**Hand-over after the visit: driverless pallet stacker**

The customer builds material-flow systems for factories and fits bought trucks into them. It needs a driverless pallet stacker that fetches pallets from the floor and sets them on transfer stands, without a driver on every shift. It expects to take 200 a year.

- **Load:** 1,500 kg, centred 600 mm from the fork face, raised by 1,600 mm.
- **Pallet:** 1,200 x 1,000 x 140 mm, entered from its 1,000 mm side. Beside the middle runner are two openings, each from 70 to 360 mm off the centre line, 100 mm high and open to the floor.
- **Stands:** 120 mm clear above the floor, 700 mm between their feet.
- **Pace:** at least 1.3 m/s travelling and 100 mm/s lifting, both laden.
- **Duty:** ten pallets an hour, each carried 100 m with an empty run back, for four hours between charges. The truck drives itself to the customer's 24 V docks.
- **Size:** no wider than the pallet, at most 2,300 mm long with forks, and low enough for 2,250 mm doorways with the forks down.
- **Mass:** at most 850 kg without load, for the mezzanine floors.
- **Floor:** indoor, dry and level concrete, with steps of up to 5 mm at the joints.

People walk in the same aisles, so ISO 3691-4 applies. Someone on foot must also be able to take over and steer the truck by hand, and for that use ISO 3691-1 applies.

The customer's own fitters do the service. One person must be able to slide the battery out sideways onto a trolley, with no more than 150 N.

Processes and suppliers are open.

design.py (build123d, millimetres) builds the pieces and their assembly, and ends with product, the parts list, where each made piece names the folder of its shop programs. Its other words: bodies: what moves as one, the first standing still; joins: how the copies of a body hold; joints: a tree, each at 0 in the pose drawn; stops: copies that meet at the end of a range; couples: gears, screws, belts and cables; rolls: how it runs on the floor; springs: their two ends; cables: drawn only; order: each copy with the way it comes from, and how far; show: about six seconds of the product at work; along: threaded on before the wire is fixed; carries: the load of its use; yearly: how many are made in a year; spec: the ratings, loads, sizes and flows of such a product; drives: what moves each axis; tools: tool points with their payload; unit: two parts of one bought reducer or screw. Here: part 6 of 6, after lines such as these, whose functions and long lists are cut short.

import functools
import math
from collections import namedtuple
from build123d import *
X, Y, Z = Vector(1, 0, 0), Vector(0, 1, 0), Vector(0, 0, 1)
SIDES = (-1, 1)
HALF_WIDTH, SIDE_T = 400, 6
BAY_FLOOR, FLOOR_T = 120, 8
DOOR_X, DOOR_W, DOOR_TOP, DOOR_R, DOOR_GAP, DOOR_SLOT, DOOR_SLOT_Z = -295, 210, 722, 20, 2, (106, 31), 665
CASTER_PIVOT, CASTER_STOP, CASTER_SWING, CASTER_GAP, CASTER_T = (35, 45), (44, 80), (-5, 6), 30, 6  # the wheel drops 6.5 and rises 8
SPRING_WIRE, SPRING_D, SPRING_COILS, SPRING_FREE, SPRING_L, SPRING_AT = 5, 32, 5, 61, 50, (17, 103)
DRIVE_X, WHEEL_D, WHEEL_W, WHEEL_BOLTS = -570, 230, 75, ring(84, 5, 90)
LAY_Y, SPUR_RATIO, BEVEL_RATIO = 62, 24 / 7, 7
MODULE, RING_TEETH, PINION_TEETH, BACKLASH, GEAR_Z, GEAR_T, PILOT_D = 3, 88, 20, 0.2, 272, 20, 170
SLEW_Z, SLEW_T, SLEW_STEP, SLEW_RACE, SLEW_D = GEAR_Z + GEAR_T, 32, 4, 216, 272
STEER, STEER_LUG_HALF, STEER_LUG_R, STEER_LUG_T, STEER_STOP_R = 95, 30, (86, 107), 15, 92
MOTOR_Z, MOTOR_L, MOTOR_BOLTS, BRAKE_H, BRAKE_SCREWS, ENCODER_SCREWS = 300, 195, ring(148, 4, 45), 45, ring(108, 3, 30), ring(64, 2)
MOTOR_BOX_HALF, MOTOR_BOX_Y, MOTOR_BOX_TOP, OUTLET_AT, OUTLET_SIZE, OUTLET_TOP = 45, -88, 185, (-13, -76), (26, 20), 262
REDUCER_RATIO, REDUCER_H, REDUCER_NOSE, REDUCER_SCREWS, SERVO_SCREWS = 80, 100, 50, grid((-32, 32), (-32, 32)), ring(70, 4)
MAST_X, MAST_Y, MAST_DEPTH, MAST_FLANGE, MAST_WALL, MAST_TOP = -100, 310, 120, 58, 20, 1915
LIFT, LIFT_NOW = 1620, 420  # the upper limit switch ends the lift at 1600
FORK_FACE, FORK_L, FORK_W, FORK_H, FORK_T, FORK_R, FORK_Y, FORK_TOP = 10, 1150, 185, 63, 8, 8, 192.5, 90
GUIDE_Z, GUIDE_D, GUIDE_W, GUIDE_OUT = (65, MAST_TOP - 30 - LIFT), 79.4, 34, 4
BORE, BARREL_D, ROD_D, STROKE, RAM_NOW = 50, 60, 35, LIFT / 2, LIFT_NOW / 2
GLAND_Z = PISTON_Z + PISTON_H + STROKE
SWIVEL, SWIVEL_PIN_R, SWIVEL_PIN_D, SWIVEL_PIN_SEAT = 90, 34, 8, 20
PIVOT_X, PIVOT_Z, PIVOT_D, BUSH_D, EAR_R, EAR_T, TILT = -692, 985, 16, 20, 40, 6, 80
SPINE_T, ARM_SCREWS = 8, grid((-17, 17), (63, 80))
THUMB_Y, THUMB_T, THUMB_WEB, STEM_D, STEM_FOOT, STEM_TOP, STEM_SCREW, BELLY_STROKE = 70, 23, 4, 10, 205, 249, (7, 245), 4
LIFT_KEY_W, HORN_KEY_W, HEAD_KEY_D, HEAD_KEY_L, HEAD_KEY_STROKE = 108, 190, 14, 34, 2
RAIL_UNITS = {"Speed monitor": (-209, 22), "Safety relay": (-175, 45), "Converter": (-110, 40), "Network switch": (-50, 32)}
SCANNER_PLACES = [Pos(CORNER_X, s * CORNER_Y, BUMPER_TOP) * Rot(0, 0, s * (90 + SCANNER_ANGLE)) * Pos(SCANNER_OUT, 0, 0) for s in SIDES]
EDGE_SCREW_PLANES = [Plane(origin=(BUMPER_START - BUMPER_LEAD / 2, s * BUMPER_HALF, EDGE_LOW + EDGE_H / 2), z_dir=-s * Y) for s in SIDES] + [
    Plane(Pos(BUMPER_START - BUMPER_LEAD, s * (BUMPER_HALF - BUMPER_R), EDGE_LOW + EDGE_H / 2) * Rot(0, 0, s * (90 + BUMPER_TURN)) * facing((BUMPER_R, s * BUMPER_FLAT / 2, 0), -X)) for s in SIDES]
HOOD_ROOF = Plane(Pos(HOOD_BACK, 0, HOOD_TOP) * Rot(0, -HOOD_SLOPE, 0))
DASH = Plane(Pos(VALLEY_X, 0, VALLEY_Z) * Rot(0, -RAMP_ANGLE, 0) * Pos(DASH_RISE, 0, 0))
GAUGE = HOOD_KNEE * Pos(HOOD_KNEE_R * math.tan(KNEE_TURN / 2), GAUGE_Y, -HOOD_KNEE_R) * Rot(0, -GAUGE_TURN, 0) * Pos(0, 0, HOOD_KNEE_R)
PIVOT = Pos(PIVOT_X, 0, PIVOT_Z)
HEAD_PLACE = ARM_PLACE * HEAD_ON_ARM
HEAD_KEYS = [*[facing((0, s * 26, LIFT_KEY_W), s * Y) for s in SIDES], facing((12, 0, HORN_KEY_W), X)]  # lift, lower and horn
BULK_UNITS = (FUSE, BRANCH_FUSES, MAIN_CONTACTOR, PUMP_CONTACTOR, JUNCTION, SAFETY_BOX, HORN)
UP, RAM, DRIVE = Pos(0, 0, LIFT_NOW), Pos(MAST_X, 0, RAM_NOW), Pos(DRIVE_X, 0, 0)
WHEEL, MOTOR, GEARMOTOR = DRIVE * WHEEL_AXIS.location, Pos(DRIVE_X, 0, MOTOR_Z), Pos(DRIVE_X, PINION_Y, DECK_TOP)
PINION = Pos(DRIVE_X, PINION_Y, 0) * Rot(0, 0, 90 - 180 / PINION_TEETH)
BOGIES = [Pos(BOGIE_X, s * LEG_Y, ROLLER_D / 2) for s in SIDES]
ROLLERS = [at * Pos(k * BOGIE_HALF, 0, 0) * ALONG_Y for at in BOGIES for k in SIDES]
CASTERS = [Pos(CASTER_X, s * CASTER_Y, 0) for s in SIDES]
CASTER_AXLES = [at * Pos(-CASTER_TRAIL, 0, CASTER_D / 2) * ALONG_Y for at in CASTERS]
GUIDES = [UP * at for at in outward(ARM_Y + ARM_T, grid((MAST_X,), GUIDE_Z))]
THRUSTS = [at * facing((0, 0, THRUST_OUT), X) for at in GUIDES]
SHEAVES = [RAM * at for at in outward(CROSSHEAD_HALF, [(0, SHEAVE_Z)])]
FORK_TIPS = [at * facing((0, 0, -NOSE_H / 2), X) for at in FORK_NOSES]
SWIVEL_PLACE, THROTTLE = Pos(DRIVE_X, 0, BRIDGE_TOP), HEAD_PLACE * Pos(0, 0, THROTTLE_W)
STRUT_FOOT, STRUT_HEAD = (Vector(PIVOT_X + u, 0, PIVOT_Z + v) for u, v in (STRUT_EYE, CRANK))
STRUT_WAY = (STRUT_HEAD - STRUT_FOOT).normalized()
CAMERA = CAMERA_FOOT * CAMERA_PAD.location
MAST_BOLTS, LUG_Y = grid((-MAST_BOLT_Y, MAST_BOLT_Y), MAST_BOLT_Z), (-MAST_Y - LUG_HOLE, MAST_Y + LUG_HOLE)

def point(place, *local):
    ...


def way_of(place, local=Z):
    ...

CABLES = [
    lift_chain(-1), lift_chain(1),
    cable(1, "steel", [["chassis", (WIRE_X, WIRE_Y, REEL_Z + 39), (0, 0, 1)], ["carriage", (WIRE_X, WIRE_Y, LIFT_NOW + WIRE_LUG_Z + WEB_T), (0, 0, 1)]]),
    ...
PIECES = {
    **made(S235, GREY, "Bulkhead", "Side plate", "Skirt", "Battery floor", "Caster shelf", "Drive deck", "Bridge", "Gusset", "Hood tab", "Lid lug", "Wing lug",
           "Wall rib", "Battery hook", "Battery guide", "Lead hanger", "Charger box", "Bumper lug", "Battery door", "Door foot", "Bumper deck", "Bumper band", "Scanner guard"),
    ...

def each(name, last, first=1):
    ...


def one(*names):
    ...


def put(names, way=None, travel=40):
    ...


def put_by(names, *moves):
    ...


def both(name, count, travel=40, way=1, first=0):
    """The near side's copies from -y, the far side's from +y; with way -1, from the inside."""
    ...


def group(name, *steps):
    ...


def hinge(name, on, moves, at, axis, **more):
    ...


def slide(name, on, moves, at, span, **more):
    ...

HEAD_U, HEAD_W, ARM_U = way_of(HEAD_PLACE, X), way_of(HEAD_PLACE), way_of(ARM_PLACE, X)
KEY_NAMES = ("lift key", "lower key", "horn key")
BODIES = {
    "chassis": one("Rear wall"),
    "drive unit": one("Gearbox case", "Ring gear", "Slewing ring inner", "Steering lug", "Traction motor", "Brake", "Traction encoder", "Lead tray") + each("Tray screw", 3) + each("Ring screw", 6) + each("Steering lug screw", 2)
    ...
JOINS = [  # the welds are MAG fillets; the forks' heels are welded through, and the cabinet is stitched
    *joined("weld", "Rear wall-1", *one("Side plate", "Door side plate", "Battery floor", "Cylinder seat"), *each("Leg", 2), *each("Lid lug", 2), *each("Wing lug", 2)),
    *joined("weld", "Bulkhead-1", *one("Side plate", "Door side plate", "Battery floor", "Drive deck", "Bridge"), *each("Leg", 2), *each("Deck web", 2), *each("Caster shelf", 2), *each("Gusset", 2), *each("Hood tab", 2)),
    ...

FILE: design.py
JOINTS = [
    hinge("steering", "chassis", "drive unit", DRIVE * Pos(0, 0, SLEW_Z + SLEW_T / 2), Z, range=[-STEER, STEER]),
    hinge("traction", "drive unit", "drive wheel", WHEEL, Y),
    hinge("lay shaft", "drive unit", "lay shaft", Pos(DRIVE_X, LAY_Y, 220), Z),
    hinge("traction rotor", "drive unit", "traction rotor", MOTOR, Z),
    hinge("steering pinion", "chassis", "steering pinion", GEARMOTOR, Z),
    hinge("steering rotor", "chassis", "steering rotor", GEARMOTOR * Pos(0, 0, REDUCER_H), Z),
    {"name": "lift", "type": "slide", "on": "chassis", "moves": "carriage", "at": (MAST_X, 0, LIFT_NOW + GUIDE_Z[0]), "axis": (0, 0, 1), "range": [-LIFT_NOW, LIFT - LIFT_NOW]},
    {"name": "ram", "type": "slide", "on": "chassis", "moves": "ram", "at": (MAST_X, 0, GLAND_Z), "axis": (0, 0, 1), "range": [-RAM_NOW, STROKE - RAM_NOW]},
    hinge("tiller swivel", "chassis", "column", SWIVEL_PLACE, Z, range=[-SWIVEL, SWIVEL], holds_by="hand"),
    hinge("tiller", "column", "tiller", PIVOT, -Y, range=[0, TILT]),
    hinge("throttle", "tiller", "throttle", THROTTLE, Y, range=[-30, 30], holds_by=one("Head switch", "Throttle shaft")),  # the module's own spring returns it to the middle
    slide("belly button", "tiller", "belly button", HEAD_PLACE * Pos(0, 0, STEM_FOOT), [-BELLY_STROKE, 0], holds_by=one("Head switch", "Belly plunger")),  # the module's springs return it and the keys
    *[slide(name, "tiller", name, HEAD_PLACE * at, [-HEAD_KEY_STROKE, 0], holds_by=["Head switch-1", f"Head key-{k}"]) for k, (name, at) in enumerate(zip(KEY_NAMES, HEAD_KEYS), 1)],
    *[hinge(f"mast roller {k}", "carriage", f"mast roller {k}", at, Y) for k, at in enumerate(GUIDES, 1)],
    *[hinge(f"thrust roller {k}", "carriage", f"thrust roller {k}", at, X) for k, at in enumerate(THRUSTS, 1)],
    *[hinge(f"sheave {k}", "ram", f"sheave {k}", at, Y) for k, at in enumerate(SHEAVES, 1)],
    *[hinge(f"bogie {k}", "chassis", f"bogie {k}", at, Y, range=[-5, 5], holds_by="load") for k, at in enumerate(BOGIES, 1)],  # the floor sets its angle
    *[hinge(f"load roller {k}", f"bogie {(k + 1) // 2}", f"load roller {k}", at, Y) for k, at in enumerate(ROLLERS, 1)],
    *[hinge(f"caster {k}", "chassis", f"caster {k}", at * Pos(0, 0, 127), Z) for k, at in enumerate(CASTERS, 1)],
    *[hinge(f"caster arm {k}", f"caster {k}", f"caster arm {k}", at * Pos(CASTER_PIVOT[0], 0, CASTER_PIVOT[1]), Y, range=list(CASTER_SWING)) for k, at in enumerate(CASTERS, 1)],
    *[hinge(f"caster wheel {k}", f"caster arm {k}", f"caster wheel {k}", at, Y) for k, at in enumerate(CASTER_AXLES, 1)],
]


def load_roller(k):
    near, far = 2 * k - 1, 2 * k
    return group(f"load roller {k}", put([f"Roller core-{k}", f"Roller tyre-{k}"]), put([f"Roller bearing inner-{near}", f"Roller bearing outer-{near}"], -Y, 20),
                 put([f"Roller bearing inner-{far}", f"Roller bearing outer-{far}"], Y, 20), put(f"Roller axle-{k}", Y, 110), put(f"Roller spacer-{near}", -Y, 20), put(f"Roller spacer-{far}", Y, 20))


def bogie(k):
    a, b = 2 * k - 1, 2 * k
    return [load_roller(a), load_roller(b),
            group(f"bogie {k}", put(f"Bogie link-{a}"), put(f"Link bush-{a}", -Y, 15), put(f"@load roller {a}", Y, 20), put(f"@load roller {b}", Y, 20), put(f"Bogie link-{b}", Y, 20), put(f"Link bush-{b}", Y, 15),
                  put(each("Axle spring pin", 4 * k, 4 * k - 3), Z, 45)),
            put(f"@bogie {k}", Z, 80), put(f"Bogie pin-{k}", SIDES[k - 1] * Y, 130), put(each("Bogie spring pin", b, a), Z, 60)]


def caster(k):
    return [group(f"caster {k}", put([f"Caster head-{k}", f"Caster fork-{k}", f"Caster arm-{k}"]), put(f"Caster spring-{k}", -Z, 100), put(f"Caster wheel-{k}", -Z, 120), put(f"Caster axle-{k}", -Y, 95), put(f"Caster nut-{k}", Y, 25)),
            put(f"Caster shim-{k}", -Z, 160), put(f"@caster {k}", -Z, 160), put(each("Caster bolt", 4 * k, 4 * k - 3), -Z, 170)]


def sheave(k):
    way = SIDES[k - 1] * Y
    return [group(f"sheave {k}", put(f"Sheave-{k}"), put([f"Lift bearing inner-{k}", f"Lift bearing outer-{k}"], way, 50)), put(f"@sheave {k}", way, 30)]


def anchor(k):
    return [group(f"anchor {k}", put(f"Chain anchor-{k}"), put(f"Anchor nut-{k}", -Z, 65)), put(f"@anchor {k}", Z, 50), put(f"Anchor nut-{k + 4}", -Z, 30)]


def mast_bolts(name):
    """The lowest pair goes in from under the battery's floor."""
    copies_at = lambda low: [f"{name}-{k}" for k, (_, z) in enumerate(MAST_BOLTS, 1) if (z < BAY_FLOOR) == low]
    return [put_by(copies_at(True), (-90, 0, 0), (0, 0, -120)), put_by(copies_at(False), (-90, 0, 0), (0, 0, 700))]


def panel(k, name):
    s = SIDES[k - 1]
    return [group(name, put(name), put([f"Lamp base-{k}", f"Lamp lens-{k}"], s * Y, 20), put(each("Lamp screw", 2 * k, 2 * k - 1), s * Y, 30), put(each("Lamp nut", 2 * k, 2 * k - 1), -s * Y, 10),
                  put(f"Stop button-{k}", s * Y, 55), put(f"Button nut-{k}", -s * Y, 55)),
            put("@" + name, s * Y, 70), put(each("Panel screw", 4 * k, 4 * k - 3), s * Y, 12), put(f"Fan-{k}", -X, 130), put(f"Fan guard-{k}", s * Y, 10), put(each("Fan screw", 4 * k, 4 * k - 3), s * Y, 30)]


def wing_steps(k, name):
    return [group(name, put(name), put(f"Side sensor-{k}", X, 10), put(each("Side sensor screw", 2 * k, 2 * k - 1), -X, 12)), put("@" + name, SIDES[k - 1] * Y, 110)]


ORDER = [
    put("Rear wall"), put(each("Leg", 2), -Z, 60), put("Cylinder seat", Z, 40), put("Seat rib", Z, 60), put(each("Leg cheek", 4), X, 100), put("Battery floor", -X, 30),
    put(each("Battery hook", 2) + each("Battery guide", 2), Z, 20), put("Sill web", -Z, 20), put("Wall rib", -X, 20), put("Bulkhead", -X, 30),
    put("Side plate", -Y, 20), put("Door frame", Y, 20), put("Door side plate", Y, 20), put(each("Deck web", 2), -X, 30), put(each("Caster shelf", 2), -X, 330), put("Skirt", -X, 30), put("Drive deck", -X, 330),
    put(each("Gusset", 2), -X, 30), put("Bridge", -X, 120), put("Lead hanger", -Z, 20), put(each("Hood tab", 2), -X, 20), put(each("Lid lug", 2), Z, 20), put(each("Wing lug", 2), X, 20), put("Charger box", -X, 20), put(each("Bumper lug", 4), -X, 20),
    put(each("Loom grommet", 2) + each("Lead grommet", 3), X, 20), put(each("Power grommet", 3) + one("Hose grommet", "Safety grommet"), -X, 20), put("Web grommet", Y, 20), put("Bridge grommet", Z, 20), put(each("Skirt grommet", 3), X, 20),
    *bogie(1), *bogie(2), *caster(1), *caster(2),
    put(one("Main fuse", "Branch fuses", "Main contactor", "Pump contactor", "Junction box", "Safety box", "Horn"), -X, 400), put(each("Unit screw", 4 * len(BULK_UNITS)), -X, 400),
    group("drive panel", put("Drive plate"), put(one("Traction drive", "Steering drive"), -X, 20), put(each("Drive screw", 8), -X, 12)), put_by("@drive panel", (-50, 0, 0), (0, 330, 0)),
    put(each("Plate screw", 4), -X, 400),
    group("spindle", put("Tiller spindle"), put("Swivel pin", Z, 25), put("Tiller connector", Z, 15)),
    group("tiller bearing", put("Tiller housing"), put(each("Swivel stop", 2), Z, 25), put(one("Spindle bearing inner", "Spindle bearing outer"), -Z, 20), put(["Spindle bearing inner-2", "Spindle bearing outer-2"], Z, 20),
          put("@spindle", Z, 130), put("Tab washer", -Z, 40), put("Spindle nut", -Z, 40)),
    put("@tiller bearing", Z, 45), put(each("Housing screw", 4), Z, 20), put(one("Angle sensor", "Angle sensor ring"), -Z, 640), put(each("Angle sensor screw", 2), -Z, 640),
    # The gearbox comes with its pinion loose. Pinion and brake hub are pressed on at the bench, each with the shaft's other end on the anvil, so that no force passes a bearing.
    group("traction motor", put(one("Traction motor", "Traction rotor")), put(one("Brake", "Brake disc"), Z, 70), put(each("Brake screw", 3), Z, 60), put("Gearbox pinion", -Z, 45)),
    group("drive unit", put(one("Gearbox case", "Gearbox lay shaft", "Gearbox output")), put("Drive wheel", -Y, 150), put(each("Wheel bolt", 5), -Y, 60), put("Ring gear", Z, 35),
          put(one("Slewing ring inner", "Slewing ring outer"), Z, 20), put(each("Ring screw", 6), Z, 70), put("Steering lug", Z, 20), put(each("Steering lug screw", 2), Z, 85),
          put("@traction motor", Z, 70), put(each("Motor screw", 4), Z, 30), put(one("Traction encoder", "Encoder ring"), Z, 20), put(each("Encoder screw", 2), Z, 15)),
    put("@drive unit", -Z, 600), *[put_by(each(name, count), (0, 0, 270), (-400, 0, 0)) for name, count in (("Ring dowel", 2), ("Deck screw", 8))],
    group("reducer", put(one("Reducer case", "Reducer carrier", "Reducer sun")), put("Pinion key", way_of(PINION, X), 10)), put("@reducer", Z, 100), put(each("Reducer screw", 4), Z, 25),
    put("Steering pinion", -Z, 300), put("Pinion washer", -Z, 20), put("Pinion screw", -Z, 30), put(one("Steering motor", "Steering rotor"), Z, 30), put(each("Servo screw", 4), Z, 20),
    put_by("Lead tray", (0, 0, OUTLET_TOP - MOTOR_L + 2), (-400, 0, 0)), put_by(each("Tray screw", 3), (0, 0, 90), (-400, 0, 0)), put("Lead gland", X, 20), put(each("Lead gland screw", 2), -X, 25),
    put("Home switch", Y, 95), put("Sensor nut-1", Y, 20),
    group("mast", put("Near upright"), put("Middle tie", -X, 30), put("Far upright", X, 30), put("Top tie", Z, 40), put("Tie rib", -Z, 20), *both("Mast lug", 8, 20), *anchor(1), *anchor(2)),
    put(each("Mast dowel", 2), X, 25), put("@mast", X, 20), *mast_bolts("Mast washer"), *mast_bolts("Mast bolt"),
    put("Wire encoder", X, 20), put(each("Reel screw", 4), X, 15), put("Limit switch-1", -X, 40), put("Sensor nut-2", -X, 60),
    group("ram", put("Piston rod"), put("Piston", -Z, 20), put("Piston washer", -Z, 20), put("Piston screw", -Z, 60), put("Piston guide-1", -Z, 40), put("Piston guide-2", Z, 930),
          put("Backup ring", -Z, 25), put("Piston seal", -Z, 25)),
    group("gland", put("Gland"), put("Rod guide-1", -Z, 25), put("Rod guide-2", Z, 30), put("Wiper", Z, 15)),
    group("cylinder", put("Barrel"), put("Cylinder collar", Z, 20), put("Cylinder base", -Z, 20), put("@ram", Z, 760), put("@gland", Z, 360)),
    put("@cylinder", Z, 900), put("End washer-3", -Z, 40), put("Cylinder screw", -Z, 40), put("Port washer", -X, 65), put("Burst valve", -X, 65), put(each("Hose clamp", 2), -Z, 60), put(each("Clamp screw", 4), -Z, 40),
    group("carriage", put("Back plate"), put(each("Roller arm", 2), -X, 20), put(each("Heel doubler", 2), -X, 130), put(each("Heel bar", 2), X, 20), put(each("Fork", 2), Z, 70), put(each("Fork nose", 2), -Z, 40),
          put(each("Chain lug", 2), -X, 20), put("Wire lug", -X, 20),
          *[put([f"{name}-{k}" for name in ("Roller stub", "Mast roller", "Roller clip", "Thrust holder", "Thrust roller")], way_of(at), 25) for k, at in enumerate(GUIDES, 1)],  # the rollers come off while the hub is welded
          *both("Thrust screw", len(GUIDES), 30, -1), *both("Thrust nut", len(GUIDES), 15, -1),
          put(each("Tip sensor", 2), way_of(FORK_TIPS[0]), 55), put(each("Sensor nut", 5, 4), -way_of(FORK_TIPS[0]), 50), put("Pallet switch", -X, 40), put("Sensor nut-6", -X, 40), put("Fork box", -Y, 40),
          put(each("Box screw", 2), -Y, 35), *anchor(3), *anchor(4)),
    put("@carriage", Z, 1500), *both("End stop", 2, 25), put("Crosshead", Z, 30), put("Crosshead screw", Z, 75), *sheave(1), *sheave(2), *both("End washer", 2, 30), *both("Sheave screw", 2, 45),
    group("power pack", put(one("Valve block", "Pump motor", "Oil tank")), put(each("Pack screw", 4), Z, 260)), put_by("@power pack", (-50, 0, 0), (0, 0, 650)), put(each("Pack bolt", 2), X, 30),
    put("Isolator", Z, 20), put(each("Isolator screw", 2), Z, 15),
    group("bumper", put("Bumper deck"), put("Bumper band", -Z, 20), put(each("Bumper stud", 4), Z, 25), put("Safety edge", -X, 300),
          *[put(f"Edge screw-{k}", plane.z_dir, 14) for k, plane in enumerate(EDGE_SCREW_PLANES, 1)]),
    put_by("@bumper", (0, 0, 18), (-200, 0, 0)), put(each("Bumper nut", 4), -Z, 15),
    *[step for k, at in enumerate(SCANNER_PLACES, 1) for step in (put(f"Scanner guard-{k}", way_of(at, X), 90), put(f"Guard grommet-{k}", way_of(at, X), 20), put([f"Scanner base-{k}", f"Scanner hood-{k}"], way_of(at, X), 80))], put(each("Scanner screw", 4), -Z, 18),
    group("contacts", put("Charging block"), put(each("Charging plate", 2), -X, 35), put(each("Pole nut", 2), X, 20)), put("@contacts", -X, 20), put(each("Charger screw", 4), -X, 30),
    put(each("Battery slide", 2), Y, 760), put(each("Slide screw", 8), Z, 15), put("Door magnet", Y, 25), put("Battery", Y, 760), put(each("Battery washer", 2), Z, 20), put(each("Battery screw", 2), Z, 25),
    put("Battery plug", Z, 30), group("door", put("Battery door"), put("Door foot", -Y, 20), put(each("Door pin", 2), Z, 15)),
    {**put("@door", Y, 60), "turn": {"at": (DOOR_X, HALF_WIDTH, BAY_FLOOR), "axis": (1, 0, 0), "angle": -15}}, put("Door screw", Y, 15),
    *wing_steps(1, "Near wing"), *wing_steps(2, "Far wing"), *both("Wing screw", 2, 12), put(each("Lug screw", 4), X, 12),
    put_by("Lid", (0, 0, 23), (-60, 0, 0), (0, 0, 100)), put(each("Lid screw", 2), X, 14),
    put_by("Column cover", (-3, 0, 0), (0, 0, 120)), put(each("Cover screw", 2), -X, 14),
    group("throttle", put(one("Head switch", "Throttle shaft", "Belly plunger") + each("Head key", 3)), put("Near butterfly", -Y, 45), put("Far butterfly", Y, 45), *both("Butterfly screw", 2, 15)),
    group("head front", put("Head front"), put(each("Head insert", 4), HEAD_U, 35)),
    group("tiller", put("Tiller arm"), put("Tiller spine", ARM_U, 80), put(each("Arm screw", len(ARM_SCREWS)), -ARM_U, 15), put("Handlebar", HEAD_U, 40), *both("Pivot bush", 2, 12, -1), put("Gas spring", -STRUT_WAY, 60), put(each("Eye spacer", 2), -Z, 50), put("Crank pin", Y, 90),
          put("@head front", -ARM_U, 60), put("@throttle", HEAD_U, 70), put("Head back", HEAD_U, 50), put(each("Spine screw", 2) + each("Head screw", 2), HEAD_U, 80), put("Belly button", HEAD_W, 20), put("Stem screw", HEAD_U, 40)),
    group("column", put("Column"), put("Column foot", -Z, 25), *both("Tiller ear", 2, 20), put("@tiller", STRUT_WAY, 190), put("Pivot pin", -Y, 115), put("Pivot clip", -X, 25), put("Tiller stop", -Y, 115), put("Stop clip", -X, 20),
          put(each("Eye spacer", 4, 3), Z, 45), put("Strut pin", Y, 105)),
    put("@column", Z, 70), put(each("Column screw", 4), Z, 250), put("Column cap", Z, 15),
    group("hood", put("Hood"), put("Battery gauge", way_of(GAUGE), 40), put("Gauge nut", -way_of(GAUGE), 35), put("Key switch", DASH.z_dir, 40), put("Button nut-6", -DASH.z_dir, 35)),
    put_by("@hood", (0, 0, 40), (-450, 0, 0)), put(each("Hood screw", 2), HOOD_ROOF.z_dir, 15), put("Isolator knob", Z, 20),
    group("camera", put("Camera bracket"), put("Depth camera", way_of(CAMERA), 20), put(each("Camera screw", 2), -way_of(CAMERA), 14)),
    group("lidar", put("Level plate"), put(one("Lidar base", "Lidar window", "Lidar cap"), Z, 20), put("Lidar screw", -Z, 20), put(each("Level screw", 3), Z, 80), put(each("Level nut", 3), -Z, 45), put(each("Level nut", 6, 4), -Z, 25)),
    group("cabinet", put("Cabinet shell"), *both("Cabinet frame", 2, 20), put(each("Standoff", 4), X, 15), put("Lidar post", Z, 20), put(each("Post foot screw", 4), -Z, 20),
          put(one("Beacon base", "Beacon lens", "Beacon buzzer"), Z, 20), put(each("Beacon screw", 3), -Z, 14), put("Floor grommet", -Z, 20), put("Radio receiver", -Z, 20), put(each("Receiver screw", 2), Z, 14),
          put("Limit switch-2", -X, 40), put("Sensor nut-3", -X, 60), put("Rail", -X, 20), put(each("Rail screw", 2), -X, 14), *[put(name, Y, 35 - y) for name, (y, _) in RAIL_UNITS.items()],
          put("Robot controller", -X, 20), put(each("Controller screw", 4), -X, 10), put("Lamp board", -X, 20), put(each("Board screw", 4), -X, 12),
          put("Post plate", Z, 20), put(each("Post head screw", 4), Z, 25), put("@lidar", Z, 30), put(each("Level nut", 9, 7), -Z, 10), put("@camera", -X, 20), put(each("Bracket screw", 2), -X, 14)),
    put("@cabinet", -X, 40), put(each("Cabinet screw", 4), -X, 20), *panel(1, "Near panel"), *panel(2, "Far panel"), put(each("Lug screw", 8, 5), X, 12),
    group("front", put("Cabinet front"), put("Bezel", -X, 20), put(one("Touch screen", "Light panel"), X, 20), put(each("Screen screw", 4) + each("Light panel screw", 4), -X, 15), put(each("Push button", 3), -X, 45),
          put(each("Button nut", 5, 3), X, 40), put("Aerial", Z, 15), put("Aerial nut", -Z, 12)),
    put("@front", -X, 60), *both("Front screw", 6, 12), put("Pallet", Z, 100),
]

product = {
    "name": "Autonomous pallet stacker, 1,500 kg",
    "yearly": 200,
    "pieces": PIECES,
    "bodies": BODIES,
    "joins": JOINS,
    "joints": JOINTS,
    "stops": [{"joint": "lift", "at": -LIFT_NOW, "between": one("Back plate", "Leg")}, {"joint": "lift", "at": LIFT - LIFT_NOW, "between": one("End stop", "Top tie")},
              {"joint": "ram", "at": -RAM_NOW, "between": one("Piston", "Cylinder base")}, {"joint": "ram", "at": STROKE - RAM_NOW, "between": one("Piston", "Gland")},
              *[{"joint": "tiller", "at": at, "between": one("Tiller arm", "Tiller stop")} for at in (0, TILT)],
              *[{"joint": "tiller swivel", "at": s * SWIVEL, "between": ["Swivel pin-1", f"Swivel stop-{k}"]} for k, s in enumerate(SIDES, 1)],
              *[{"joint": "steering", "at": s * STEER, "between": one("Steering lug", "Drive deck")} for s in SIDES],
              *[{"joint": f"caster arm {k}", "at": at, "between": [f"Caster arm-{k}", f"Caster fork-{k}"]} for k in (1, 2) for at in CASTER_SWING],
              *[{"joint": "belly button", "at": at, "between": one("Belly plunger", "Head switch")} for at in (-BELLY_STROKE, 0)],
              *[{"joint": name, "at": at, "between": [f"Head key-{k}", "Head switch-1"]} for k, name in enumerate(KEY_NAMES, 1) for at in (-HEAD_KEY_STROKE, 0)]],
    "couples": [
        {"follows": "lay shaft", "drive": "traction", "ratio": -BEVEL_RATIO, "between": one("Gearbox lay shaft", "Gearbox output"), "unit": True},
        {"follows": "traction rotor", "drive": "lay shaft", "ratio": -SPUR_RATIO, "between": one("Gearbox pinion", "Gearbox lay shaft"), "unit": True},
        {"follows": "steering pinion", "drive": "steering", "ratio": -RING_TEETH / PINION_TEETH, "between": one("Steering pinion", "Ring gear")},
        {"follows": "steering rotor", "drive": "steering pinion", "ratio": REDUCER_RATIO, "between": one("Reducer sun", "Reducer carrier"), "unit": True},
        {"follows": "ram", "drive": "lift", "ratio": 0.5, "cable": True},  # two leaf chains over the sheaves
    ],
    "springs": [{"copy": "Gas spring-1", "from": ["column", tuple(STRUT_FOOT)], "to": ["tiller", tuple(STRUT_HEAD)]},
                *[{"copy": f"Caster spring-{k}", "from": [f"caster arm {k}", tuple(point(at, SPRING_AT[0], 0, SPRING_AT[1]))], "to": [f"caster {k}", tuple(point(at, SPRING_AT[0] + SPRING_L, 0, SPRING_AT[1]))]}
                  for k, at in enumerate(CASTERS, 1)]],
    "drives": [
        {"joint": "traction", "by": one("Traction motor", "Traction rotor"), "rated": 105, "peak": 300, "speed": 750, "brake": True},  # 4.8 N m x 24 x 0.92
        {"joint": "steering", "by": one("Steering motor", "Steering rotor"), "rated": 180, "peak": 400, "speed": 51},  # 0.64 N m x 352 x 0.8
        # 195 bar, 210 at relief, on a bore of 50, halved by the chains, x 0.93; the rated load asks 16,400 N. The brake is the check valve
        {"joint": "lift", "by": one("Barrel", "Piston rod"), "rated": 17800, "peak": 19200, "speed": 115, "brake": True},
    ],
    "tools": [{"on": "Fork-1", "at": (FORK_FACE + 600, 0, FORK_TOP + LIFT_NOW), "payload_kg": 1500}],
    "carries": [{"on": each("Fork", 2), "newtons": 14700}],
    "rolls": {"along": (1, 0, 0), "driven_by": "traction",
              "wheels": [["traction", "Drive wheel-1"], *[[f"load roller {k}", f"Roller tyre-{k}"] for k in (1, 2, 3, 4)], *[[f"caster wheel {k}", f"Caster wheel-{k}"] for k in (1, 2)]]},
    "cables": CABLES,
    "order": ORDER,
    "show": [{"move": {"lift": 100 - LIFT_NOW}, "seconds": 0.8}, {"move": {"traction": 400}, "seconds": 1.3}, {"move": {"lift": LIFT - LIFT_NOW}, "seconds": 1.6}, {"move": {"lift": 0}, "seconds": 1.1},
             {"move": {"traction": 0}, "seconds": 1}, {"move": {"steering": 70, "tiller swivel": 70, "tiller": 45}, "seconds": 0.8}, {"move": {"steering": 0, "tiller swivel": 0, "tiller": 0}, "seconds": 0.6}],
    "spec": {"size": [2138, 1000, 2040], "volts": 24, "loads": [{"in": "Barrel-1", "bar": 210}],
             "work": [{"drive": "lift", "by": "fluid", "out": "lift", "travel": LIFT, "newtons": 14700, "rated": 19200}],
             "grams": 695000},
}
